Our dealers keep asking for a 3-inch FPV quadcopter frame that a club or a first-time builder can buy as a kit and fit out with their own electronics. We're a specialist maker, so it has to take what dealers already stock: 3-inch (76.2 mm) props, 150 mm motor to motor across the diagonal, motors with four M2 holes on a 9 or 12 mm circle, a two-board flight stack and a video transmitter, both on 20 x 20 mm M2. The camera is a 19 mm micro, up to 14 mm deep, tilting from level to 45 degrees. The video antenna has a 9.5 mm base and must sit clear of the battery and props.

Each motor pulls up to 6 N, and the 100 g battery sees 10 g in hard pull-outs. Beginners break arms, so one arm has to come off without taking the flight stack apart, and I want one spare that fits every corner. They also land on tarmac, so no screw heads scraping, and motor wires need cover from the props. Keep the bare frame under 85 g and inside 175 x 175 x 70 mm, antenna holder included, so it fits the dealers' box.

Plan on 1,000 frames a year. The kit should cost us about 35 dollars to make, because dealers need their margin and this has to be the cheap way in. We have a bench for assembly and packing, printers, a small lathe and mill, a saw and a CNC router. Outside we can call on moulders, sheet-metal and laser shops, casters, die cutters, anodisers, and the usual fastener and plastics stockists.

The designer's answer:

## What the frame has to carry

The frame has no moving axis of its own; it places four motors, two sets of boards, a camera, an antenna and a battery. Two flight loads size it: 6 N up at each motor, and 0.1 kg x 10 g = 10 N on whatever holds the battery. Crash loads have no figure, but arms will break, so replacing one is a main function.

## Where the motors go

A square layout on a 150 mm diagonal puts the motors 53 mm out both ways. A 38.1 mm propeller radius then reaches in to 15 mm from the centreline, where the body stands. I stretch the stance sideways: motors at x ±41.2 and y ±62.7 mm. The propellers now stop 24.6 mm from the centreline, outside a 15.7 mm half-width tail. Fore and aft they are 82.3 mm apart, which leaves 6.1 mm between the discs.

## One arm out, stack left alone

A single plate with four arms has the fewest pieces, but one broken arm scraps it. Separate arms pinned by the stack screws are simple too, but changing one means lifting the boards. So each arm slides between two plates and is held by one M3 screw, 48.9 mm from the motor.

One screw would let the arm swing. The root therefore ends short of the M2 stack screw, and a 4.2 mm tongue runs on beside it into a pocket in a central key, with 0.05 mm of play a side. The tongue bears about 13.4 mm behind the clamp screw, so a side load at the motor reaches it 48.9 / 13.4 = 3.6 times as large. Two arms lie turned over, so one shape fits all corners.

## Sheet material and thickness

Carbon-fibre laminate is about five times as strong and stiff, but its sheet price works against a 35 dollar kit. Aluminium is about twice as dense as laminate: the flat pieces weigh some 45 g, so at the same thicknesses the 79 g frame would pass 120 g. Thinner sheet would win that back, but a chafed wire could still short on it. Phenolic laminate is cheaper than carbon and half as dense as aluminium, routes cleanly, and doesn't short a chafed wire. The same outlines can be cut from 3K twill carbon for pilots who expect to crash.

The arm is 4 mm thick. At the clamp hole 8.7 mm of width remains, so stress is 6 x 48.9 / (8.7 x 4² / 6) = 12.6 MPa, against roughly 120 MPa for the sheet. Outside the plates 43 mm of arm is free, on average 10.7 mm wide. At 11 GPa the motor rises 6 x 43³ / (3 x 11,000 x 57) = 0.25 mm at full thrust; a 3 mm arm would let it rise 0.6 mm.

Across the centreline, two motors on one side give 12 x 62.7 = 752 N mm. Treating the two 2 mm plates and the 4 mm key as loose layers, 20, 20 and 15.2 mm wide, the key sees about 14 MPa. Where the arms meet the key, 12 mm off the centreline, the plates carry the moment alone. Counting only the 30 mm of each between the arm screws, that is 12 x 50.7 / (2 x 30 x 2² / 6) = 15 MPa.

## Two stepped plates and a tall nose

Two full-length plates would be heavier and leave the camera too little height. A 19 mm camera only 10 mm deep needs 19 cos 45° + 10 sin 45° = 20.5 mm at full tilt, and the room above the upper plate is 20 mm. So the lower plate runs forward to the nose and the upper plate back to the tail, overlapping only at the arm roots. The nose gets 26 mm standoffs and the tail 20 mm ones, under one flat top plate.

That top plate is 1.5 mm thick. With 10 N halfway between the middle and rear standoffs, the worst section is 21 mm wide between windows and carries 186 N mm: 186 / (21 x 1.5² / 6) = 24 MPa.

A beginner's makeshift strap could drop the battery on someone, so the kit includes a hook-and-loop one, 12 mm wide and 200 mm long. It goes round the top plate's 35.2 mm waist, where the flares at both ends keep it from creeping. Round the plate and a battery 35 mm high it needs about 150 mm, which leaves 50 mm to overlap. Each side of the loop takes half of the 10 N, so the closure sees 5 / (5 x 1.2) = 0.8 N/cm² in shear. The strap is bought to hold at least 5.

## Camera cage

Two 1.5 mm side plates stand 20.2 mm apart, which suits a 19 mm camera with two 0.3 mm washers a side. Tabs locate them without brackets. Their shoulders stand 0.04 mm proud of the standoffs, so the top plate pinches them. The long tilt slot's front end is 13.3 mm above the floor. A body 19 x 14 mm swings a radius of 11.8 mm about its middle, so it clears floor and roof. The nose standoffs turn their flats inward, 19.5 mm apart, and the body passes between them.

## Landing, wires and antenna

Four feet and a nose bumper hold the lower plate 4 mm off the ground. The lowest screw head stays 0.85 mm up. They are TPU, and soft plastic creeps under a screw. So two motor screws pass clear through each foot and clamp the motor on the arm, while the other two hold the foot. At the bumper, metal sleeves take the screw load.

Motor wires run through a clear polycarbonate tube, taped to the arm.

An upright antenna stalk of this length would put the cup's mouth at 24.8 + 45.5 = 70.3 mm, over the limit. Leaning it back 44 degrees brings the top to 62 mm and moves the antenna behind the battery. Two soft sleeves grip the rear standoffs and can be slid 12.5 mm by hand.

## Processes at 1,000 a year

All sheet pieces are routed, which needs no tooling, and every inside corner that takes a square tab gets a relief. The covers are sawn from tube and the tape is die-cut.

Sheet thickness varies, and a spare arm thicker than the key wouldn't slide in. The limit is 4.0 mm: keys are cut only from sheet above it and spares only from sheet below it. A 4.0 mm gap gauge then checks each piece; a spare must enter, a key mustn't.

Printing the soft pieces is a real rival at this number because it needs no tools. I choose moulding for repeatable press fits and short piece time, and pay for it with 1 degree of draft and a slide in the antenna tool.

Standoffs, screws, spacers, sleeves, press nuts and the battery strap are bought. M3 screws carry a nylon locking patch against vibration.

## Boards and leads

M2 x 20 screws rise through both plates and the key, leaving 12 mm above the deck. A 2 mm spacer seats the first board. Two 1.6 mm boards, a 3 mm spacer and a 1.6 mm nut need 7.8 mm of the remaining 10. The video unit sits behind, and its antenna lead climbs inside the stalk. Slots in the upper plate take cable ties.

## Building it and changing an arm

The stack screws go up through the lower plate into the tapped key and stand as studs. Front standoffs and bumper follow. The upper plate, with its press nuts and rear standoffs, drops over the studs, and the stack spacers go on loosely. The arms slide in and everything is tightened. Then come board spacers, feet, covers, antenna mount and camera plates. The strap, wound flat and closed, is pushed over the top plate's straight tail, where it grips faces and edges, and the two go on together. To fit the battery, the buyer unwinds the strap and passes it round the waist.

To change an arm, the owner unsolders its motor, removes one screw, eases the neighbouring arm screws and pulls the arm along its axis.

## Check against the brief

- **Motor spacing, propellers:** met; 150 mm diagonal, 6.1 mm between discs.
- **Motor and board patterns:** met; M2 on 9 and 12 mm circles, and two 20 x 20 mm positions.
- **Camera:** met for 19 mm bodies up to 14 mm deep that pivot near their middle; they swing 11.8 mm, with 12.7 mm up to the roof. A 20 mm camera fits, but soon stops against the nose standoffs.
- **Antenna:** position met; above the top plate the stalk stays behind x 60 mm, leaving the plate ahead to the battery, and the cup is 24.6 - 6.8 = 17.8 mm inside the propellers. It narrows from 9.8 to 9 mm to hold a 9.5 mm base; the grip of cup and sleeves is to be tested.
- **Thrust, 6 N:** met for a single pull; 12.6 MPa in the arm, about 14 MPa in the key and 15 MPa in the main plates. Doubled for notches at holes, that is 30 MPa at most against roughly 120. Fatigue isn't shown and needs a cycling test.
- **Battery, 10 N:** met; 24 MPa in the top plate against roughly 120, and 0.8 N/cm² in the strap's closure against at least 5.
- **Arm change, one spare:** change met; the stack stays assembled, and the 4.0 mm limit keeps every spare no thicker than the key. The tongue's 0.05 mm of play has yet to be set against the router's spread, and its width needs a gauge too.
- **Screw heads:** 0.85 mm clear at rest on flat ground; hard landings on rough tarmac, where the soft pieces give, are to be tested. If heads touch, feet and bumper must be deeper.
- **Wires:** met; a tube on each arm, from about 12 to 43 mm from the motor's axis, past the propeller's 38.1 mm.
- **Mass:** not yet shown; about 79 g by estimate against 85, and sheet 13% heavier would use that up. A set is to be weighed before release; if it's over, the plates need larger windows.
- **Envelope:** met; about 157 x 154 x 62 mm, inside 175 x 175 x 70.
- **1,000 a year:** the processes suit it, but ten routed pieces a frame make 10,000 a year, and the router's hours have still to be worked out.
- **Cost:** not costed. Phenolic sheet, a common arm and bought hardware serve it; the mould tools, and to a small extent the strap, work against it. Pieces, labour and each kit's share of the tools must be priced against 35 dollars before release.

The main weakness is crashing. An arm breaks at about 6 x 120 / 12.6 = 57 N at the motor, so a hard crash will cost arms and may take the top plate. That stays open: the maker has to name a drop height, and the plate may then need thicker sheet. Vibration with these less stiff arms is also to be tested.

design.py (build123d, millimetres) builds the pieces and their assembly, and ends with product, the parts list, where each made piece names the folder of its shop programs. Its other words: bodies: what moves as one, the first standing still; joins: how the copies of a body hold; joints: a tree, each at 0 in the pose drawn; holds_by: the pair that keeps a setting, or hand, or load; stops: copies that meet at the end of a range; order: each copy with the way it comes from, and how far; show: about six seconds of the product at work; part_of: the larger machine; carries: the load of its use; yearly: how many are made in a year; spec: the ratings, loads, sizes and flows of such a product.

FILE: design.py
"""150 mm, 3-inch FPV quadcopter frame. The nose points to -x; the origin lies on the floor midway between the motors."""
import math

from build123d import *


# ---- Materials
REAL_LAMINATE = "3K twill carbon-fibre laminate"
LAMINATE = "phenolic laminate"
SOFT_PLASTIC = "TPU"
DRAFT = 1  # degrees, on the moulded pieces
SLOPE = math.tan(math.radians(DRAFT))
STANDOFF_ALLOY, COVER_PLASTIC = "aluminium 6061-T6", "PC"
TAPE_FOAM = "foam"  # acrylic foam, adhesive on both faces. Its red is the liner, which the buyer peels off to stick the cover down; drawn as one

# ---- Thicknesses and heights
MAIN_T, ARM_T, TOP_T, CAMERA_T = 2, 4, 1.5, 1.5
FRONT_STANDOFF_L = 26
REAR_STANDOFF_L = FRONT_STANDOFF_L - ARM_T - MAIN_T
LOWER_Z = 4
ARM_Z = LOWER_Z + MAIN_T
UPPER_Z = ARM_Z + ARM_T
DECK_Z = UPPER_Z + MAIN_T
TOP_Z = ARM_Z + FRONT_STANDOFF_L

# ---- Hole patterns
M3_CLEAR, M2_CLEAR = 3.2, 2.2
LEAD_IN = 0.3
WHEELBASE = 150
CLAMP_X, CLAMP_Y, ARM_ANGLE = 15.7, 21, 58.6  # each arm's axis runs through its clamp screw
ARM_COS, ARM_SIN = math.cos(math.radians(ARM_ANGLE)), math.sin(math.radians(ARM_ANGLE))
CLAMP_TO_MOTOR = math.sqrt((WHEELBASE / 2) ** 2 - (CLAMP_X * ARM_SIN - CLAMP_Y * ARM_COS) ** 2) - CLAMP_X * ARM_COS - CLAMP_Y * ARM_SIN
MOTOR_X, MOTOR_Y = CLAMP_X + CLAMP_TO_MOTOR * ARM_COS, CLAMP_Y + CLAMP_TO_MOTOR * ARM_SIN
NOSE_X, CAGE_X, TAIL_X, STANDOFF_Y = -53.6, -24.1, 57.4, 12.1
BOARD_PITCH, VIDEO_X = 20, 38.2  # standard 20 x 20 M2 pattern of flight stack and video unit
QUARTERS = [(1, 1), (-1, 1), (-1, -1), (1, -1)]
CLAMP_HOLES = [(sx * CLAMP_X, sy * CLAMP_Y) for sx, sy in QUARTERS]
STACK_HOLES = [(sx * BOARD_PITCH / 2, sy * BOARD_PITCH / 2) for sx, sy in QUARTERS]
VIDEO_HOLES = [(VIDEO_X + x, y) for x, y in STACK_HOLES]
NOSE_HOLES, CAGE_HOLES, TAIL_HOLES = ([(x, -STANDOFF_Y), (x, STANDOFF_Y)] for x in (NOSE_X, CAGE_X, TAIL_X))

# ---- Arm: origin on the motor axis, +x toward the tip. Outlines are corners (x, y, radius); of a symmetric one, the half at +y
MOTOR_CIRCLES, MOTOR_HOLE_ANGLE, MOTOR_HOLE_D, MOTOR_BORE_D = (9, 12), 45, 2.1, 5  # standard 4 x M2 faces of 11xx to 15xx motors
TIP_HOLE_X, TIP_HOLE_D = 9, 5.5
PAD = [(21.9, 0, 4.2), (10, 5.3, 12), (4.7, 8.6, 2.5), (1, 6.7, 3.5), (-3.4, 9.6, 2.3)]
SHANK = [(-13.5, 4.4, 30), (-47.8, 6.1, 3)]
# The root ends short of the stack screw. A tongue runs on beside that screw into a pocket of the key, which takes the side knocks,
# so an arm slides out once its one clamp screw is out
SHOULDER_X, SHOULDER_Y = -58.6, -3.6
TONGUE_X, TONGUE_Y0, TONGUE_Y1 = -66, 1.7, 5.9
ROOT = [(SHOULDER_X, TONGUE_Y1, 30), (TONGUE_X, TONGUE_Y1, 1), (TONGUE_X, TONGUE_Y0, 1), (SHOULDER_X, TONGUE_Y0, 1.3), (SHOULDER_X, SHOULDER_Y, 1.5)]
KEY_PLAY, KEY_END_PLAY = 0.05, 0.3  # at the tongue's flanks and the shoulder, and at the tongue's end

# ---- Plates
BODY_HALF, NOSE_HALF = 15.7, 15.4
BAY_WINDOW = [(9, 0, 6), (13.8, 8, 1.2), (21.7, 1.7, 1.5)]  # behind the stack in the upper plate, ahead of it in the lower
LOWER_NOSE = [(-61.7, 0, 45), (-58.6, NOSE_HALF, 4)]
LOWER_OUTLINE = [*LOWER_NOSE, (-30.3, NOSE_HALF, 16), (-21, 25.5, 4), (-15.3, 27.3, 3), (-4.3, 16.6, 10), (15, 28.2, 4),
                 (22, 23.5, 4), (21, 16, 4), (14.2, 12, 4), (10, 5.5, 4)]  # behind the rear arms
LOWER_KITE = [(-53.8, 0, 2), (-50.3, 4.1, 1), (-38.7, 0, 1.7)]
LOWER_SIDE_WINDOW = [(-46.3, 9.2, 0.8), (-37, 4.1, 2), (-27.3, 4.1, 1.2), (-33.8, 9.2, 2)]
UPPER_OUTLINE = [(-8.6, 0, 9), (-14.6, 10.6, 8), (-21, 15.2, 4), (-21.9, 23.5, 4), (-14.8, 27.8, 4), (0, 21, 24), (15, 28, 4),
                 (20.8, 24.5, 5), (28.3, BODY_HALF, 18), (60.3, BODY_HALF, 3.5), (60.6, 3.4, 1), (55.7, 3.4, 3)]
UPPER_KITE = [(37.8, 0, 1.2), (49.8, 6.4, 1.2), (52.4, 0, 3)]
UPPER_SIDE_WINDOW = [(28.9, 4.1, 1.1), (35.6, 4.1, 2), (43.8, 9.6, 0.8), (34.2, 9.6, 1.5)]
TIE_SLOTS = [((-4.5, 21), 4.6, 2, -9), ((55.6, 6.3), 3, 1.6, 90)]  # centre, length, width, angle
TOP_OUTLINE = [(-43.7, 6.9, 6.8), (-57, 8.8, 3.4), (-57, BODY_HALF, 3.4), (-23.5, BODY_HALF, 20), (-14, 19.5, 4), (-8, 17.6, 20),
               (5.5, 17.6, 28), (16.2, 22, 5), (27.5, BODY_HALF, 22), (60.2, BODY_HALF, 3.8), (61.5, 8, 3), (52.2, 0, 3.6)]
TOP_ARROW = [(-39.3, 0, 14), (-40.6, 6.9, 1.6), (-28.9, 0, 1.6)]
TOP_DIAMOND = [(17.4, 0, 1.7), (25.3, 5.4, 2.5), (38.9, 1.3, 1.7)]
TOP_SIDE_WINDOWS = [[(-23.6, 4, 1), (-6, 4, 1), (-19.1, 12.4, 1), (-20, 7.3, 5)],
                    [(0.3, 4.2, 2), (12.9, 4.2, 2), (23.3, 11.6, 2), (16.6, 15.8, 1.5), (6, 11.6, 28), (-7.1, 11.3, 0.8)],
                    [(33.6, 9.5, 1.1), (33.6, 7.2, 1.1), (41, 4, 2), (46, 4, 2), (50.9, 7.6, 1), (50.9, 9.5, 1)]]

# ---- Camera cage: for a standard 19 mm micro camera, whose screws take two 0.3 washers a side; it tilts 0 to 60 degrees between the
# flats of the nose standoffs. A 20 mm camera fits without washers, behind those standoffs
CAMERA_GAP, CAMERA_X0, CAMERA_X1 = 20.2, -50.6, -27.1
CAMERA_Y = (CAMERA_GAP + CAMERA_T) / 2
CAMERA_PINCH = 0.04  # the shoulders stand proud of the standoffs, so that the top plate's screws clamp them
CAMERA_H = FRONT_STANDOFF_L + CAMERA_PINCH
SLOT_PLAY = 0.25  # across the tabs, so that the slots take the thickest sheet of this size
SLOT_W, RELIEF_D, RELIEF_IN = CAMERA_T + SLOT_PLAY, 1.3, 0.55
TOP_TABS = ((-45.6, -32.6), 5, 0.1)  # places along x, length, and the slot's play along it
LOWER_TABS = ((-47.6, -30), 4, -0.04)  # a push fit, which keeps the plates upright and still
TAB_ROOT_R = 0.6  # relief where a tab leaves the plate's edge
TILT_CENTRE = (-40, 23.7)  # x, and height over the lower plate
TILT_SLOTS = [(7.3, 242, 268), (13, 233, 267)]  # radius, from and to in degrees; the long slot's front end lies at mid-height of the cage
NOTCH_X, NOTCH_W, NOTCH_H, NOTCH_R = -40, 7.4, 3.5, 3

# ---- Standoffs and bought hardware
STANDOFF_AF = 4.7
STANDOFF_THREAD_L, STANDOFF_DRILL_L, STANDOFF_SINK_D = 6, 8, 3.3  # tapped ends
M3_D, M3_PITCH, M2_D, M2_PITCH = 3, 0.5, 2, 0.4
M3_CORE, M2_CORE = M3_D - M3_PITCH, M2_D - M2_PITCH
SCREW_L, BUMPER_SCREW_L, ARM_SCREW_L = 6, 8, 10
WASHER_D, WASHER_T = 7, 0.5  # captive on the arm screws
FLANGE_D, FLANGE_T = 6.9, 0.6  # of the bumper screws
NUT_AF, NUT_H = 5.5, 1.6
NUT_HOLE_D, NUT_SHANK_D, NUT_SHANK_L = 4.2, 4.28, 1.7  # the shank's knurl is drawn plain
# The stack screws are studs, tight in the key. The speed controller lies on the stack spacer; the board spacer, parked on that one,
# goes between it and the flight controller. That leaves 10 mm of thread for two 1.6 boards, a gap of 3 to 5 and the stack's own nut
SPACER_AF, STACK_SPACER_L, BOARD_SPACER_L = 4, 2, 3
STACK_SCREW_L = 20  # the next stock length
# The battery strap ships wound round the top plate's straight tail, drawn as one ring. The buyer moves it forward to the waist
STRAP_L, STRAP_W, STRAP_X = 200, 12, 45
STRAP_COIL_T, STRAP_PINCH = 3, 0.04  # the ring's wall, and its squeeze on the plate's faces and edges
STRAP_HALF = BODY_HALF - STRAP_PINCH / 2  # half the ring's inner width

# ---- Wire cover
COVER_L, COVER_W, COVER_H, COVER_WALL, COVER_R, COVER_X = 30.5, 8, 4.5, 0.5, 0.6, -27.5
TAPE_T, TAPE_R = 0.5, 0.5

# ---- Foot: the pad's outline, drawn in toward the sole
FOOT_TOP = [(19.5, 0, 3.6), (9.6, 5.1, 10), (4.7, 8.4, 2.5), (1, 6.5, 3.5), (-3.4, 9.4, 2.3), (-9.5, 6.3, 3)]
FOOT_RIM = 0.8
FOOT_SECTIONS = [(FOOT_RIM, FOOT_TOP),  # depth under the arm, and outline
                 (2.8, [(14.5, 0, 3), (8.8, 5, 4), (5.4, 7.9, 2.5), (1, 6.2, 3), (-4.4, 8.7, 2.3), (-9.5, 5.6, 3)]),
                 (ARM_Z, [(10, 0, 2), (6, 3, 2), (3.2, 4.6, 1), (0.4, 3.8, 1), (-2.6, 5, 1), (-6, 3, 1)])]  # the sole
# The spigot (radius, height) is squeezed into the arm's centre hole, and holds the foot until the buyer's motor screws do
SPIGOT_R = MOTOR_BORE_D / 2 + 0.15
SPIGOT = [(SPIGOT_R, 0), (SPIGOT_R, 0.9), (SPIGOT_R + 0.1, 1.1), (SPIGOT_R + 0.1, 1.4), (SPIGOT_R - 0.35, 2)]  # gripping ring and lead-in
# Two of the buyer's M2 motor screws, on one diagonal, pass clear through the foot and clamp the motor hard on the arm. The other two
# hold the foot by ISO 7089 washers on its floor
FOOT_FLOOR, FOOT_SLOT_W, FOOT_HEAD_W, FOOT_WASHER_W = 1.4, 2.1, 4.2, 5.3
FOOT_CORE_X, FOOT_CORE_D = 10, 3  # cores out the toe from below

# ---- Bumper
BUMPER_OUTLINE = [(-64.4, 0, 35), (-62.4, 10.5, 8), (-58.2, BODY_HALF, 4.5), (-49.8, BODY_HALF, 3.5), (-49.8, 8.3, 3.5), (-55, 6.5, 4)]
BUMPER_LIP_HALF, BUMPER_GAP, BUMPER_SIDE_R = 14.2, 0.15, 3.6
BUMPER_EDGE_R = 0.5
# The front screws clamp the lower plate through metal sleeves; their flanges squeeze the ears only down to these
LIMITER_D, LIMITER_L = 4.5, 1.5
BUMPER_EAR_T, BUMPER_SKID_X, BUMPER_HOLE_D = LIMITER_L + 0.2, -57.5, LIMITER_D - 0.1

# ---- Antenna mount: origin where the stalk's axis crosses the line between the rear standoffs
STALK_LEAN, STALK_Z = 44, 24.8  # degrees from upright; height of that crossing
STALK_D, STALK_BORE_D, CUP_D = 8, 3.8, 13.6
CUP_BORE_D, CUP_RIM_R, CUP_LIP_R = 9.8, 1, 0.5
NECK_AT, CUP_AT, MOUTH_AT = 28.5, 33.5, 45.5
SLEEVE_D, SLEEVE_H, SLEEVE_EDGE_R = 9, 7.5, 0.8
# Each sleeve stretches over two flats (4.7) and two corners (5.43) of its standoff. The mould draws square to the stalk, so the bore
# is four-sided, with a ramp at its upper front and lower back edge by which the halves reach in
GRIP_X, GRIP_Y, RAMP_L, RAMP_H = 4.5, 5.2, 2, 1.8
SLEEVE_BORE = [(GRIP_X / 2 + RAMP_L, -SLEEVE_H / 2), (GRIP_X / 2, RAMP_H - SLEEVE_H / 2), (GRIP_X / 2, SLEEVE_H / 2)]  # its back wall, from the sleeve's middle
SLEEVES, SLEEVE_Z = [(0, -STANDOFF_Y), (0, STANDOFF_Y)], TOP_Z - STALK_Z - SLEEVE_H
SLEEVE_TRAVEL = REAR_STANDOFF_L - SLEEVE_H
BOW_DEPTH, BOW_HALF = 5.9, 8.6  # the open bow between the sleeves
# The yoke's sections from the sleeves to the stalk: behind the standoffs, height over the crossing, pitch, width, depth, corner
YOKE = [(0.5, 3.4, 0, 31.6, 7.1, 2), (4.5, 3.7, 8, 25, 6.8, 3), (6.9, 6.9, 30, 13.6, 7.6, 3.4), (9, 9.3, 46, 8.7, 7.8, 3.7), (11.6, 12, 46, 7.6, 7.5, 3.6)]
STALK_FROM = 8
STALK_AXIS = Axis((0, 0, 0), (math.sin(math.radians(STALK_LEAN)), 0, math.cos(math.radians(STALK_LEAN))))
STALK_SECTION = Plane.XZ.rotated((0, STALK_LEAN, 0))  # x out from the stalk's axis, y along it
CUP_FLOOR_D, CUP_FLOOR_AT, FUNNEL_L = 9, 34, 4  # the cup narrows toward its floor, and stretches over an antenna's base of 9.3 to 10
STALK_HOLLOW = [(0, 0), (STALK_BORE_D / 2 - STALK_FROM * SLOPE, 0), (STALK_BORE_D / 2 + (CUP_FLOOR_AT - FUNNEL_L - STALK_FROM) * SLOPE, CUP_FLOOR_AT - FUNNEL_L),
                (CUP_FLOOR_D / 2, CUP_FLOOR_AT), (CUP_BORE_D / 2, MOUTH_AT), (CUP_D, MOUTH_AT), (0, MOUTH_AT + CUP_D)]


def other_side(corners):
    return [(x, -y, r) for x, y, r in corners]


def both_halves(half):
    return half + other_side([c for c in reversed(half) if c[1]])


def outline(corners):
    """A face through corners (x, y, radius)."""
    with BuildSketch(mode=Mode.PRIVATE) as shape:
        with BuildLine():
            Polyline([c[:2] for c in corners], close=True)
        make_face()
        for x, y, r in corners:
            if r:
                fillet(shape.vertices().sort_by_distance((x, y, 0))[0], r)
    return shape.sketch


def tab_places(tabs_x):
    return [(x, side * CAMERA_Y) for side in (-1, 1) for x in tabs_x[::-side]]


def tab_slots(tabs_x, length, play):
    """Slots for the camera plates' tabs, with their corners relieved."""
    with BuildSketch(mode=Mode.PRIVATE) as slots:
        with Locations(tab_places(tabs_x)):
            Rectangle(length + play, SLOT_W)
            with GridLocations(length + play - 2 * RELIEF_IN, SLOT_W, 2, 2):
                Circle(RELIEF_D / 2)
    return slots.sketch


def slot_mouths(tabs_x, length, play):
    """The outer edge of those slots' lead-in."""
    with BuildSketch(mode=Mode.PRIVATE) as mouths:
        with Locations(tab_places(tabs_x)):
            RectangleRounded(length + play + 2 * LEAD_IN, SLOT_W + 2 * LEAD_IN, 2 * LEAD_IN)
    return mouths.sketch


def on_frame(x, y):
    """A point of the rear right arm, in the frame's coordinates."""
    return MOTOR_X + x * ARM_COS - y * ARM_SIN, MOTOR_Y + x * ARM_SIN + y * ARM_COS


def on_arm(x, y):
    """A point of the frame, in the rear right arm's coordinates."""
    return (x - MOTOR_X) * ARM_COS + (y - MOTOR_Y) * ARM_SIN, (y - MOTOR_Y) * ARM_COS - (x - MOTOR_X) * ARM_SIN


def make_arm():
    with BuildPart() as arm:
        with BuildSketch():
            add(outline(PAD + SHANK + ROOT + other_side(reversed(PAD[1:] + SHANK))))
            Circle(MOTOR_BORE_D / 2, mode=Mode.SUBTRACT)
            for circle in MOTOR_CIRCLES:
                with PolarLocations(circle / 2, 4, MOTOR_HOLE_ANGLE):
                    Circle(MOTOR_HOLE_D / 2, mode=Mode.SUBTRACT)
            with Locations((TIP_HOLE_X, 0)):
                Circle(TIP_HOLE_D / 2, mode=Mode.SUBTRACT)
            with Locations(on_arm(*CLAMP_HOLES[0])):
                Circle(M3_CLEAR / 2, mode=Mode.SUBTRACT)
        extrude(amount=ARM_T)
    return arm.part


def make_arm_key():
    """Cut from sheet over 4.0 thick, and spare arms from sheet under it, so that every spare slides in. It has a pocket for each arm's tongue, and beside it a boss, tapped for the stack screw, that stops the arm's shoulder"""
    face, floor, inner, outer = SHOULDER_X - KEY_PLAY, TONGUE_X - KEY_END_PLAY, TONGUE_Y0 - KEY_PLAY, TONGUE_Y1 + KEY_PLAY
    seat = [(*on_frame(x, y), r) for x, y, r in ((face, SHOULDER_Y, 2), (face, inner, 1.5), (floor, inner, 0.8), (floor, outer, 0.8), (face, outer, 1))]
    waist = CLAMP_X - (CLAMP_Y * ARM_COS + SHOULDER_Y) / ARM_SIN  # where the flanks of two bosses meet
    quarter = [(waist, 0, 3), *seat]
    with BuildPart() as key:
        with BuildSketch():
            add(outline(both_halves(quarter + [(-x, y, r) for x, y, r in reversed(quarter)])))
            with Locations(STACK_HOLES):
                Circle(M2_D / 2, mode=Mode.SUBTRACT)
        extrude(amount=ARM_T)
    return key.part


def make_lower_plate():
    with BuildPart() as plate:
        with BuildSketch():
            add(outline(both_halves(LOWER_OUTLINE)))
            bay = [(-x, y, r) for x, y, r in BAY_WINDOW]
            for window in (both_halves(LOWER_KITE), both_halves(bay), LOWER_SIDE_WINDOW, other_side(LOWER_SIDE_WINDOW)):
                add(outline(window), mode=Mode.SUBTRACT)
            add(tab_slots(*LOWER_TABS), mode=Mode.SUBTRACT)
            with Locations(NOSE_HOLES + CAGE_HOLES + CLAMP_HOLES):
                Circle(M3_CLEAR / 2, mode=Mode.SUBTRACT)
            with Locations(STACK_HOLES):
                Circle(M2_CLEAR / 2, mode=Mode.SUBTRACT)
        extrude(amount=MAIN_T)
        with BuildSketch(Plane.XY.offset(MAIN_T)):
            add(slot_mouths(*LOWER_TABS))
        extrude(amount=-LEAD_IN, taper=45, mode=Mode.SUBTRACT)
    return plate.part


def make_upper_plate():
    with BuildPart() as plate:
        with BuildSketch():
            add(outline(both_halves(UPPER_OUTLINE)))
            for window in (both_halves(BAY_WINDOW), both_halves(UPPER_KITE), UPPER_SIDE_WINDOW, other_side(UPPER_SIDE_WINDOW)):
                add(outline(window), mode=Mode.SUBTRACT)
            for (x, y), length, width, angle in TIE_SLOTS:
                for side in (-1, 1):
                    with Locations((x, side * y)):
                        SlotOverall(length, width, side * angle, mode=Mode.SUBTRACT)
            with Locations(CLAMP_HOLES):
                Circle(NUT_HOLE_D / 2, mode=Mode.SUBTRACT)
            with Locations(TAIL_HOLES):
                Circle(M3_CLEAR / 2, mode=Mode.SUBTRACT)
            with Locations(STACK_HOLES + VIDEO_HOLES):
                Circle(M2_CLEAR / 2, mode=Mode.SUBTRACT)
        extrude(amount=MAIN_T)
    return plate.part


def make_top_plate():
    with BuildPart() as plate:
        with BuildSketch():
            add(outline(both_halves(TOP_OUTLINE)))
            for window in (both_halves(TOP_ARROW), both_halves(TOP_DIAMOND), *TOP_SIDE_WINDOWS, *map(other_side, TOP_SIDE_WINDOWS)):
                add(outline(window), mode=Mode.SUBTRACT)
            add(tab_slots(*TOP_TABS), mode=Mode.SUBTRACT)
            with Locations(NOSE_HOLES + CAGE_HOLES + TAIL_HOLES):
                Circle(M3_CLEAR / 2, mode=Mode.SUBTRACT)
        extrude(amount=TOP_T)
        with BuildSketch():
            add(slot_mouths(*TOP_TABS))
        extrude(amount=LEAD_IN, taper=45, mode=Mode.SUBTRACT)
    return plate.part


def make_camera_plate():
    """Lies flat: x as on the frame, y the height over the lower plate."""
    with BuildPart() as plate:
        with BuildSketch() as blank:
            with Locations((CAMERA_X0, 0)):
                Rectangle(CAMERA_X1 - CAMERA_X0, CAMERA_H, align=Align.MIN)
            for (tabs_x, length, _), edge, tab in ((LOWER_TABS, 0, -MAIN_T), (TOP_TABS, CAMERA_H, FRONT_STANDOFF_L + TOP_T - CAMERA_H)):
                with Locations([(x, edge + tab / 2) for x in tabs_x]):
                    Rectangle(length, abs(tab))
                with Locations([(x + side * (length / 2 + TAB_ROOT_R), edge) for x in tabs_x for side in (-1, 1)]):
                    Circle(TAB_ROOT_R, mode=Mode.SUBTRACT)
            heights = blank.vertices().group_by(Axis.Y)
            chamfer(heights[0] + heights[-1], LEAD_IN)
            with Locations((NOTCH_X, 0)):
                RectangleRounded(NOTCH_W, 2 * NOTCH_H, NOTCH_R, mode=Mode.SUBTRACT)
            for radius, start, end in TILT_SLOTS:
                with BuildLine(mode=Mode.PRIVATE) as path:
                    CenterArc(TILT_CENTRE, radius, start, end - start)
                SlotArc(path.wire(), M2_CLEAR, mode=Mode.SUBTRACT)
        extrude(amount=CAMERA_T)
    return plate.part


def make_wire_cover():
    with BuildPart() as cover:
        with BuildSketch(Plane.YZ):
            RectangleRounded(COVER_W, COVER_H, COVER_R)
            RectangleRounded(COVER_W - 2 * COVER_WALL, COVER_H - 2 * COVER_WALL, COVER_R - COVER_WALL, mode=Mode.SUBTRACT)
        extrude(amount=COVER_L / 2, both=True)
    return cover.part


def make_cover_tape():
    with BuildPart() as tape:
        with BuildSketch():
            RectangleRounded(COVER_L, COVER_W, TAPE_R)
        extrude(amount=TAPE_T)
    return tape.part


def make_foot():
    """Origin on the motor axis, on the arm's underside."""
    inner, outer = (circle / 2 for circle in MOTOR_CIRCLES)
    with BuildPart() as foot:
        for depth, half in FOOT_SECTIONS:
            with BuildSketch(Plane.XY.offset(-depth)):
                add(outline(both_halves(half)))
        loft(ruled=True)
        extrude(outline(both_halves(FOOT_TOP)), amount=FOOT_RIM, dir=(0, 0, -1))
        for angle, depth, width in ((MOTOR_HOLE_ANGLE, 0, FOOT_HEAD_W), (-MOTOR_HOLE_ANGLE, 0, FOOT_SLOT_W), (-MOTOR_HOLE_ANGLE, FOOT_FLOOR, FOOT_WASHER_W)):
            with BuildSketch(Plane.XY.offset(-depth)):
                with PolarLocations((inner + outer) / 2, 2, angle):
                    SlotCenterToCenter(outer - inner, width)
            extrude(amount=-ARM_Z, taper=-DRAFT, mode=Mode.SUBTRACT)
        with BuildSketch(Plane.XY.offset(-FOOT_FLOOR)), Locations((FOOT_CORE_X, 0)):
            Circle(FOOT_CORE_D / 2)
        extrude(amount=-ARM_Z, taper=-DRAFT, mode=Mode.SUBTRACT)
        with BuildSketch(Plane.XZ):
            with BuildLine():
                Polyline((0, 0), *SPIGOT, (0, SPIGOT[-1][1]), close=True)
            make_face()
        revolve()
    return foot.part


def make_bumper():
    """Drawn where it stands on the frame."""
    with BuildPart() as bumper:
        for z in (0, LOWER_Z, ARM_Z):  # skid and lip, drafted both ways from the lower plate's seat
            with BuildSketch(Plane.XY.offset(z)):
                add(outline(both_halves(BUMPER_OUTLINE)))
                offset(amount=-abs(z - LOWER_Z) * SLOPE)
        loft(ruled=True)
        fillet(bumper.edges().group_by(Axis.Z)[-1], BUMPER_EDGE_R)
        with BuildSketch(Plane.YZ), Locations((0, ARM_Z)):  # the skid rounds up at both sides
            RectangleRounded(2 * BODY_HALF + 0.2, 2 * ARM_Z, BUMPER_SIDE_R)
        extrude(amount=2 * NOSE_X, mode=Mode.INTERSECT)
        with BuildSketch(Plane.XY.offset(LOWER_Z)):  # the seat for the lower plate's nose
            add(outline(both_halves([(x - BUMPER_GAP, y, r) for x, y, r in LOWER_NOSE] + [(CAGE_X, NOSE_HALF, 0)])))
            with Locations([(NOSE_X, side * (BUMPER_LIP_HALF + BODY_HALF / 2)) for side in (-1, 1)]):
                Rectangle(2 * BODY_HALF, BODY_HALF)
        extrude(amount=MAIN_T, mode=Mode.SUBTRACT)
        with Locations((BUMPER_SKID_X, 0)):  # room for the screw heads
            Box(BODY_HALF, 3 * BODY_HALF, LOWER_Z - BUMPER_EAR_T, align=(Align.MIN, Align.CENTER, Align.MIN), mode=Mode.SUBTRACT)
        with Locations(NOSE_HOLES):
            Hole(BUMPER_HOLE_D / 2)
    return bumper.part


def make_antenna_mount():
    with BuildPart() as mount:
        for x, z, pitch, width, depth, corner in YOKE:
            with BuildSketch(Pos(x, 0, z) * Rot(0, 90 - pitch, 0)):
                RectangleRounded(depth, width, corner)
        loft()
        with BuildSketch(STALK_SECTION):
            with BuildLine():
                Polyline((0, STALK_FROM), (STALK_D / 2 - 1, STALK_FROM), (STALK_D / 2, STALK_FROM + 3), (STALK_D / 2, NECK_AT),
                         (CUP_D / 2, CUP_AT), (CUP_D / 2, MOUTH_AT), (0, MOUTH_AT), close=True)
            profile = make_face()
            for corner, radius in (((STALK_D / 2, NECK_AT), 6), ((CUP_D / 2, CUP_AT), 3), ((CUP_D / 2, MOUTH_AT), CUP_RIM_R)):
                profile = fillet(profile.vertices().sort_by_distance(corner)[0], radius)
        revolve(axis=STALK_AXIS)
        with BuildSketch():
            Ellipse(BOW_DEPTH, BOW_HALF)
        extrude(amount=MOUTH_AT / 2, both=True, mode=Mode.SUBTRACT)
        with BuildPart(Plane.XY.offset(SLEEVE_Z)) as sleeves:
            with Locations(SLEEVES):
                Cylinder(SLEEVE_D / 2, SLEEVE_H, align=(Align.CENTER, Align.CENTER, Align.MIN))
            fillet(sleeves.edges().filter_by(GeomType.CIRCLE), SLEEVE_EDGE_R)
        for _, y in SLEEVES:
            with BuildSketch(Plane.XZ.offset(y)), Locations((0, SLEEVE_Z + SLEEVE_H / 2)):
                Polygon(*SLEEVE_BORE, *[(-x, -z) for x, z in SLEEVE_BORE], align=None)
            extrude(amount=GRIP_Y / 2, both=True, mode=Mode.SUBTRACT)
        with BuildSketch(Plane.XY.offset(SLEEVE_Z)), Locations(SLEEVES):
            Rectangle(GRIP_X + 2 * LEAD_IN, GRIP_Y + 2 * LEAD_IN)
        extrude(amount=2 * LEAD_IN, taper=45, mode=Mode.SUBTRACT)
        with BuildSketch(STALK_SECTION):  # the cup, and the way for the coaxial lead
            add(outline([(r, along, CUP_LIP_R * (r == CUP_BORE_D / 2)) for r, along in STALK_HOLLOW]))
        revolve(axis=STALK_AXIS, mode=Mode.SUBTRACT)
    return mount.part


# ---- Bought pieces
def standoff(length):
    with BuildPart() as post:
        with BuildSketch():
            RegularPolygon(STANDOFF_AF / 2, 6, major_radius=False)
        extrude(amount=length)
        for end in (Plane.XY.offset(length), Plane.XY.reverse()):
            with Locations(end):
                CounterSinkHole(M3_D / 2, STANDOFF_SINK_D / 2, STANDOFF_THREAD_L, 90)
                Hole(M3_CORE / 2, STANDOFF_DRILL_L)
    return post.part


def make_front_standoff():
    return standoff(FRONT_STANDOFF_L)


def make_rear_standoff():
    return standoff(REAR_STANDOFF_L)


def button_screw(length):
    """ISO 7380 M3."""
    with BuildPart() as screw:
        with BuildSketch(Plane.XZ):
            with BuildLine():
                Polyline((1.3, 1.65), (0, 1.65), (0, -length), (1.15, -length), (1.5, 0.35 - length), (1.5, 0), (2.85, 0), (2.85, 0.25))
                RadiusArc((2.85, 0.25), (1.3, 1.65), -3)
            make_face()
        revolve()
        with BuildSketch(Plane.XY.offset(1.65)):
            RegularPolygon(1, 6, major_radius=False)
        extrude(amount=-1.1, mode=Mode.SUBTRACT)
    return screw.part


def make_arm_screw():
    """A button head with its washer rolled captive under it."""
    with BuildPart() as screw:
        with Locations((0, 0, WASHER_T)):
            add(button_screw(ARM_SCREW_L))
        Cylinder(WASHER_D / 2, WASHER_T, align=(Align.CENTER, Align.CENTER, Align.MIN))
    return screw.part


def make_bumper_screw():
    """ISO 7380-2 M3."""
    with BuildPart() as screw:
        add(button_screw(BUMPER_SCREW_L))
        Cylinder(FLANGE_D / 2, FLANGE_T, align=(Align.CENTER, Align.CENTER, Align.MIN))
    return screw.part


def make_bumper_sleeve():
    with BuildPart() as sleeve:
        with BuildSketch():
            Circle(LIMITER_D / 2)
            Circle(M3_CLEAR / 2, mode=Mode.SUBTRACT)
        extrude(amount=LIMITER_L)
    return sleeve.part


def make_stack_screw():
    """ISO 7045 M2, which is threaded up to its head."""
    with BuildPart() as screw:
        Cylinder(2, 1.6, align=(Align.CENTER, Align.CENTER, Align.MIN))
        fillet(screw.edges().sort_by(Axis.Z)[-1], 0.9)
        Cylinder(M2_D / 2, STACK_SCREW_L, align=(Align.CENTER, Align.CENTER, Align.MAX))
        chamfer(screw.edges().sort_by(Axis.Z)[0], 0.24)
        with BuildSketch(Plane.XY.offset(1.6)):
            for angle in (0, 90):
                Rectangle(2, 0.5, angle)
        extrude(amount=-1, mode=Mode.SUBTRACT)
    return screw.part


def make_press_nut():
    with BuildPart() as nut:
        with BuildSketch():
            RegularPolygon(NUT_AF / 2, 6, major_radius=False)
        extrude(amount=NUT_H)
        Cone(NUT_AF / 2 + NUT_H * 1.7, NUT_AF / 2, NUT_H, align=(Align.CENTER, Align.CENTER, Align.MIN), mode=Mode.INTERSECT)
        Cylinder(NUT_SHANK_D / 2, NUT_SHANK_L, align=(Align.CENTER, Align.CENTER, Align.MAX))
        with Locations((0, 0, NUT_H)):
            CounterSinkHole(1.5, 1.8)
    return nut.part


def spacer(length):
    with BuildPart() as post:
        with BuildSketch():
            RegularPolygon(SPACER_AF / 2, 6, major_radius=False)
            Circle(M2_D / 2, mode=Mode.SUBTRACT)
        extrude(amount=length)
    return post.part


def make_stack_spacer():
    return spacer(STACK_SPACER_L)


def make_board_spacer():
    return spacer(BOARD_SPACER_L)


def make_battery_strap():
    """Origin at the middle of the top plate's thickness."""
    with BuildPart() as strap:
        with BuildSketch(Plane.YZ):
            RectangleRounded(2 * (STRAP_HALF + STRAP_COIL_T), TOP_T + 2 * STRAP_COIL_T, STRAP_COIL_T)
            Rectangle(2 * STRAP_HALF, TOP_T - STRAP_PINCH, mode=Mode.SUBTRACT)
        extrude(amount=STRAP_W / 2, both=True)
    return strap.part


if __name__ == "__main__":
    arm, foot, cover, tape, camera_plate = make_arm(), make_foot(), make_wire_cover(), make_cover_tape(), make_camera_plate()
    front_standoff, rear_standoff, nut = make_front_standoff(), make_rear_standoff(), make_press_nut()
    stack_spacer, board_spacer, bumper_sleeve = make_stack_spacer(), make_board_spacer(), make_bumper_sleeve()
    screw, bumper_screw, arm_screw, stack_screw = button_screw(SCREW_L), make_bumper_screw(), make_arm_screw(), make_stack_screw()
    pads = [Pos(sx * MOTOR_X, sy * MOTOR_Y) * Rot(0, 0, math.degrees(math.atan2(sy * ARM_SIN, sx * ARM_COS))) for sx, sy in QUARTERS]
    arm_sides = [Pos(0, 0, ARM_Z) if sx == sy else Pos(0, 0, UPPER_Z) * Rot(180, 0, 0) for sx, sy in QUARTERS]  # two arms lie turned over
    from_below = Rot(180, 0, 0)
    assembly = Compound(children=[
        Pos(0, 0, LOWER_Z) * make_lower_plate(),  # Lower plate-1
        Pos(0, 0, UPPER_Z) * make_upper_plate(),  # Upper plate-1
        Pos(0, 0, TOP_Z) * make_top_plate(),  # Top plate-1
        Pos(0, 0, ARM_Z) * make_arm_key(),  # Arm key-1
        *[pad * side * arm for pad, side in zip(pads, arm_sides)],  # Arm
        *[Pos(0, side * CAMERA_Y + CAMERA_T / 2, ARM_Z) * Rot(90, 0, 0) * camera_plate for side in (-1, 1)],  # Camera plate
        *[Pos(x, y, ARM_Z) * Rot(0, 0, 0 if x == NOSE_X else 30) * front_standoff for x, y in NOSE_HOLES + CAGE_HOLES],  # Front standoff
        *[Pos(x, y, DECK_Z) * Rot(0, 0, 30) * rear_standoff for x, y in TAIL_HOLES],  # Rear standoff
        *[pad * Pos(COVER_X, 0, UPPER_Z) * tape for pad in pads],  # Cover tape
        *[pad * Pos(COVER_X, 0, UPPER_Z + TAPE_T + COVER_H / 2) * cover for pad in pads],  # Wire cover
        *[pad * Pos(0, 0, ARM_Z) * foot for pad in pads],  # Foot
        Pos(0, 0, 0) * make_bumper(),  # Bumper-1
        Pos(TAIL_X, 0, STALK_Z) * make_antenna_mount(),  # Antenna mount-1
        Pos(STRAP_X, 0, TOP_Z + TOP_T / 2) * make_battery_strap(),  # Battery strap-1
        *[Pos(x, y, DECK_Z) * Rot(0, 0, 30) * nut for x, y in CLAMP_HOLES],  # Press nut
        *[Pos(x, y, LOWER_Z) * from_below * arm_screw for x, y in CLAMP_HOLES],  # Arm screw
        *[Pos(x, y, LOWER_Z) * from_below * stack_screw for x, y in STACK_HOLES],  # Stack screw
        *[Pos(x, y, DECK_Z) * stack_spacer for x, y in STACK_HOLES],  # Stack spacer
        *[Pos(x, y, DECK_Z + STACK_SPACER_L) * board_spacer for x, y in STACK_HOLES],  # Board spacer
        *[Pos(x, y, LOWER_Z - LIMITER_L) * bumper_sleeve for x, y in NOSE_HOLES],  # Bumper sleeve
        *[Pos(x, y, LOWER_Z - LIMITER_L) * from_below * bumper_screw for x, y in NOSE_HOLES],  # Bumper screw
        *[Pos(x, y, LOWER_Z) * from_below * screw for x, y in CAGE_HOLES],  # Standoff screw
        *[Pos(x, y, UPPER_Z) * from_below * screw for x, y in TAIL_HOLES],  # Standoff screw
        *[Pos(x, y, TOP_Z + TOP_T) * screw for x, y in NOSE_HOLES + CAGE_HOLES + TAIL_HOLES],  # Top screw
    ])

CARBON, BLACK_TPU, BLACK_STEEL = "#37383d plastic", "#26262a plastic", "blackened steel"
UP, DOWN, FOUR = [0, 0, 1], [0, 0, -1], (1, 2, 3, 4)
LOCKED = "with nylon locking patch"  # against the motors' shaking; the stack screws are locked by their nylon spacers


def made(name, material, finish, **more):
    return {name: {"folder": name.lower().replace(" ", "_"), "material": material, "finish": finish, **more}}


def thread(d, pitch, start, end, at=(0, 0), male=False):
    return {"male": male, "d": d, "pitch": pitch, "from": [*at, start], "to": [*at, end]}


def bought_standoff(length, grams):
    return {"bought": f"aluminium hexagon standoff M3 x {length}, tapped at both ends", "material": STANDOFF_ALLOY, "finish": "black anodised", "grams": grams,
            "threads": [thread(M3_D, M3_PITCH, 0, STANDOFF_THREAD_L), thread(M3_D, M3_PITCH, length, length - STANDOFF_THREAD_L)]}


def bought_spacer(length, grams):
    return {"bought": f"nylon hexagon spacer M2 x {length}, tapped through", "material": "PA6", "finish": "black plastic", "grams": grams,
            "threads": [thread(M2_D, M2_PITCH, 0, length)]}


def bought_screw(name, reach, grams):
    return {"bought": f"{name}, {LOCKED}", "material": "bolt steel 23MnB4", "finish": BLACK_STEEL, "grams": grams,
            "threads": [thread(M3_D, M3_PITCH, 0, -reach, male=True)]}


def put(piece, numbers, way, travel):
    return {"put": [f"{piece}-{n}" for n in numbers], "from": way, "travel": travel}


product = {
    "name": "150 mm 3-inch FPV quadcopter frame",
    "yearly": 1000,
    "part_of": "3-inch FPV quadcopter",
    "pieces": {
        **made("Lower plate", LAMINATE, CARBON),
        **made("Upper plate", LAMINATE, CARBON),
        **made("Top plate", LAMINATE, CARBON),
        **made("Arm key", LAMINATE, CARBON, threads=[thread(M2_D, M2_PITCH, 0, ARM_T, at) for at in STACK_HOLES]),
        **made("Arm", LAMINATE, CARBON),
        **made("Camera plate", LAMINATE, CARBON),
        **made("Foot", SOFT_PLASTIC, BLACK_TPU),
        **made("Bumper", SOFT_PLASTIC, BLACK_TPU),
        **made("Antenna mount", SOFT_PLASTIC, "#38383c plastic"),
        **made("Wire cover", COVER_PLASTIC, "clear"),
        **made("Cover tape", TAPE_FOAM, "#4c141e plastic"),
        "Front standoff": bought_standoff(FRONT_STANDOFF_L, 1.05),
        "Rear standoff": bought_standoff(REAR_STANDOFF_L, 0.75),
        "Press nut": {"bought": "hexagon-flange knurled press nut M3", "material": "stainless steel 304", "finish": "stainless steel", "grams": 0.3,
                      "threads": [thread(M3_D, M3_PITCH, -NUT_SHANK_L, NUT_H)]},
        "Stack spacer": bought_spacer(STACK_SPACER_L, 0.025),
        "Board spacer": bought_spacer(BOARD_SPACER_L, 0.035),
        "Bumper sleeve": {"bought": f"aluminium spacer sleeve {M3_CLEAR} x {LIMITER_D} x {LIMITER_L}", "material": STANDOFF_ALLOY, "finish": "black anodised", "grams": 0.03},
        "Arm screw": bought_screw(f"button head socket screw M3x{ARM_SCREW_L} with captive washer", ARM_SCREW_L - WASHER_T, 0.87),
        "Bumper screw": bought_screw(f"flanged button head socket screw M3x{BUMPER_SCREW_L}", BUMPER_SCREW_L, 0.7),
        "Standoff screw": {"bought": f"ISO7380 M3x{SCREW_L} {LOCKED}", "finish": BLACK_STEEL},
        "Top screw": {"bought": f"ISO7380 M3x{SCREW_L} {LOCKED}", "finish": BLACK_STEEL},
        "Stack screw": {"bought": f"ISO7045 M2x{STACK_SCREW_L}", "finish": BLACK_STEEL},
        "Battery strap": {"bought": f"back-to-back hook-and-loop strap {STRAP_W} x {STRAP_L}, at least 5 N/cm2 in shear", "material": "PA6", "finish": "black plastic", "grams": 3},
    },
    "bodies": {"frame": ["Lower plate-1"], "antenna mount": ["Antenna mount-1"]},
    "joins": [
        *[[f"Press nut-{n}", "Upper plate-1", "press"] for n in FOUR],
        *[[f"Bumper sleeve-{n}", "Bumper-1", "press"] for n in (1, 2)],
        ["Battery strap-1", "Top plate-1", "press"],  # wound snug, until the buyer opens it
        *[[f"Camera plate-{n}", "Lower plate-1", "press"] for n in (1, 2)],
        *[[f"Foot-{n}", f"Arm-{n}", "press"] for n in FOUR],  # in flight two of the buyer's motor screws hold each foot
        *[[f"Cover tape-{n}", f"{piece}-{n}", "glue"] for n in FOUR for piece in ("Arm", "Wire cover")],
    ],
    # The frame is sold without motors, boards or camera, and has no driven axis. The antenna mount is no built adjustment but a push fit
    # that a hand can shift; both its sleeves grip, though only one is named
    "joints": [{"name": "antenna height", "type": "slide", "on": "frame", "moves": "antenna mount", "at": [TAIL_X, 0, TOP_Z], "axis": UP,
                "range": [-SLEEVE_TRAVEL, 0], "holds_by": ["Antenna mount-1", "Rear standoff-1"]}],
    "stops": [{"joint": "antenna height", "at": 0, "between": ["Antenna mount-1", "Top plate-1"]},
              {"joint": "antenna height", "at": -SLEEVE_TRAVEL, "between": ["Antenna mount-1", "Upper plate-1"]}],
    "order": [
        {"put": ["Lower plate-1"]},
        put("Arm key", (1,), UP, 10),
        put("Stack screw", FOUR, DOWN, 24),  # they fix the key, and stand as pilots for the deck
        put("Front standoff", (3,), UP, 10),
        put("Standoff screw", (1,), DOWN, 10),
        put("Front standoff", (4,), UP, 10),
        put("Standoff screw", (2,), DOWN, 10),
        {"group": "nose", "steps": [{"put": ["Bumper-1"]}, put("Bumper sleeve", (1, 2), UP, 6)]},
        {"put": ["@nose"], "from": DOWN, "travel": 10},
        *[step for n in (1, 2) for step in (put("Front standoff", (n,), UP, 10), put("Bumper screw", (n,), DOWN, 12))],
        {"group": "deck", "steps": [
            {"put": ["Upper plate-1"]},
            put("Press nut", FOUR, UP, 6),
            *[step for n in (1, 2) for step in (put("Rear standoff", (n,), UP, 10), put("Standoff screw", (n + 2,), DOWN, 10))]]},
        {"put": ["@deck"], "from": UP, "travel": 30},
        put("Stack spacer", FOUR, UP, 14),  # left half a turn slack, like the arm screws, until the last arm is in
        *[step for n, (sx, sy) in zip(FOUR, QUARTERS)  # each arm slides in between the plates, into its pocket
          for step in (put("Arm", (n,), [sx * ARM_COS, sy * ARM_SIN, 0], 30), put("Arm screw", (n,), DOWN, 14))],
        put("Board spacer", FOUR, UP, 12),
        put("Foot", FOUR, DOWN, 6),
        put("Cover tape", FOUR, UP, 6),
        put("Wire cover", FOUR, UP, 6),
        put("Antenna mount", (1,), UP, 12),
        put("Camera plate", (1, 2), UP, 30),
        {"group": "roof", "steps": [{"put": ["Top plate-1"]}, put("Battery strap", (1,), [1, 0, 0], 30)]},
        {"put": ["@roof"], "from": UP, "travel": 6},
        put("Top screw", range(1, 7), UP, 10),
    ],
    "show": [{"move": {"antenna height": -SLEEVE_TRAVEL}, "seconds": 3}, {"move": {"antenna height": 0}, "seconds": 3}],
    "carries": [{"on": ["Top plate-1"], "newtons": 10}],  # a 100 g battery at 10 g
    "spec": {
        "grams": 79,
        "loads": [{"on": f"Arm-{n}", "newtons": 6, "way": UP, "at": [sx * MOTOR_X, sy * MOTOR_Y, UPPER_Z]} for n, (sx, sy) in zip(FOUR, QUARTERS)],  # full thrust
        "mates": [["Upper plate-1", "holes 20"], ["Arm-1", "PCD 9"], ["Arm-1", "PCD 12"]],
    },
}
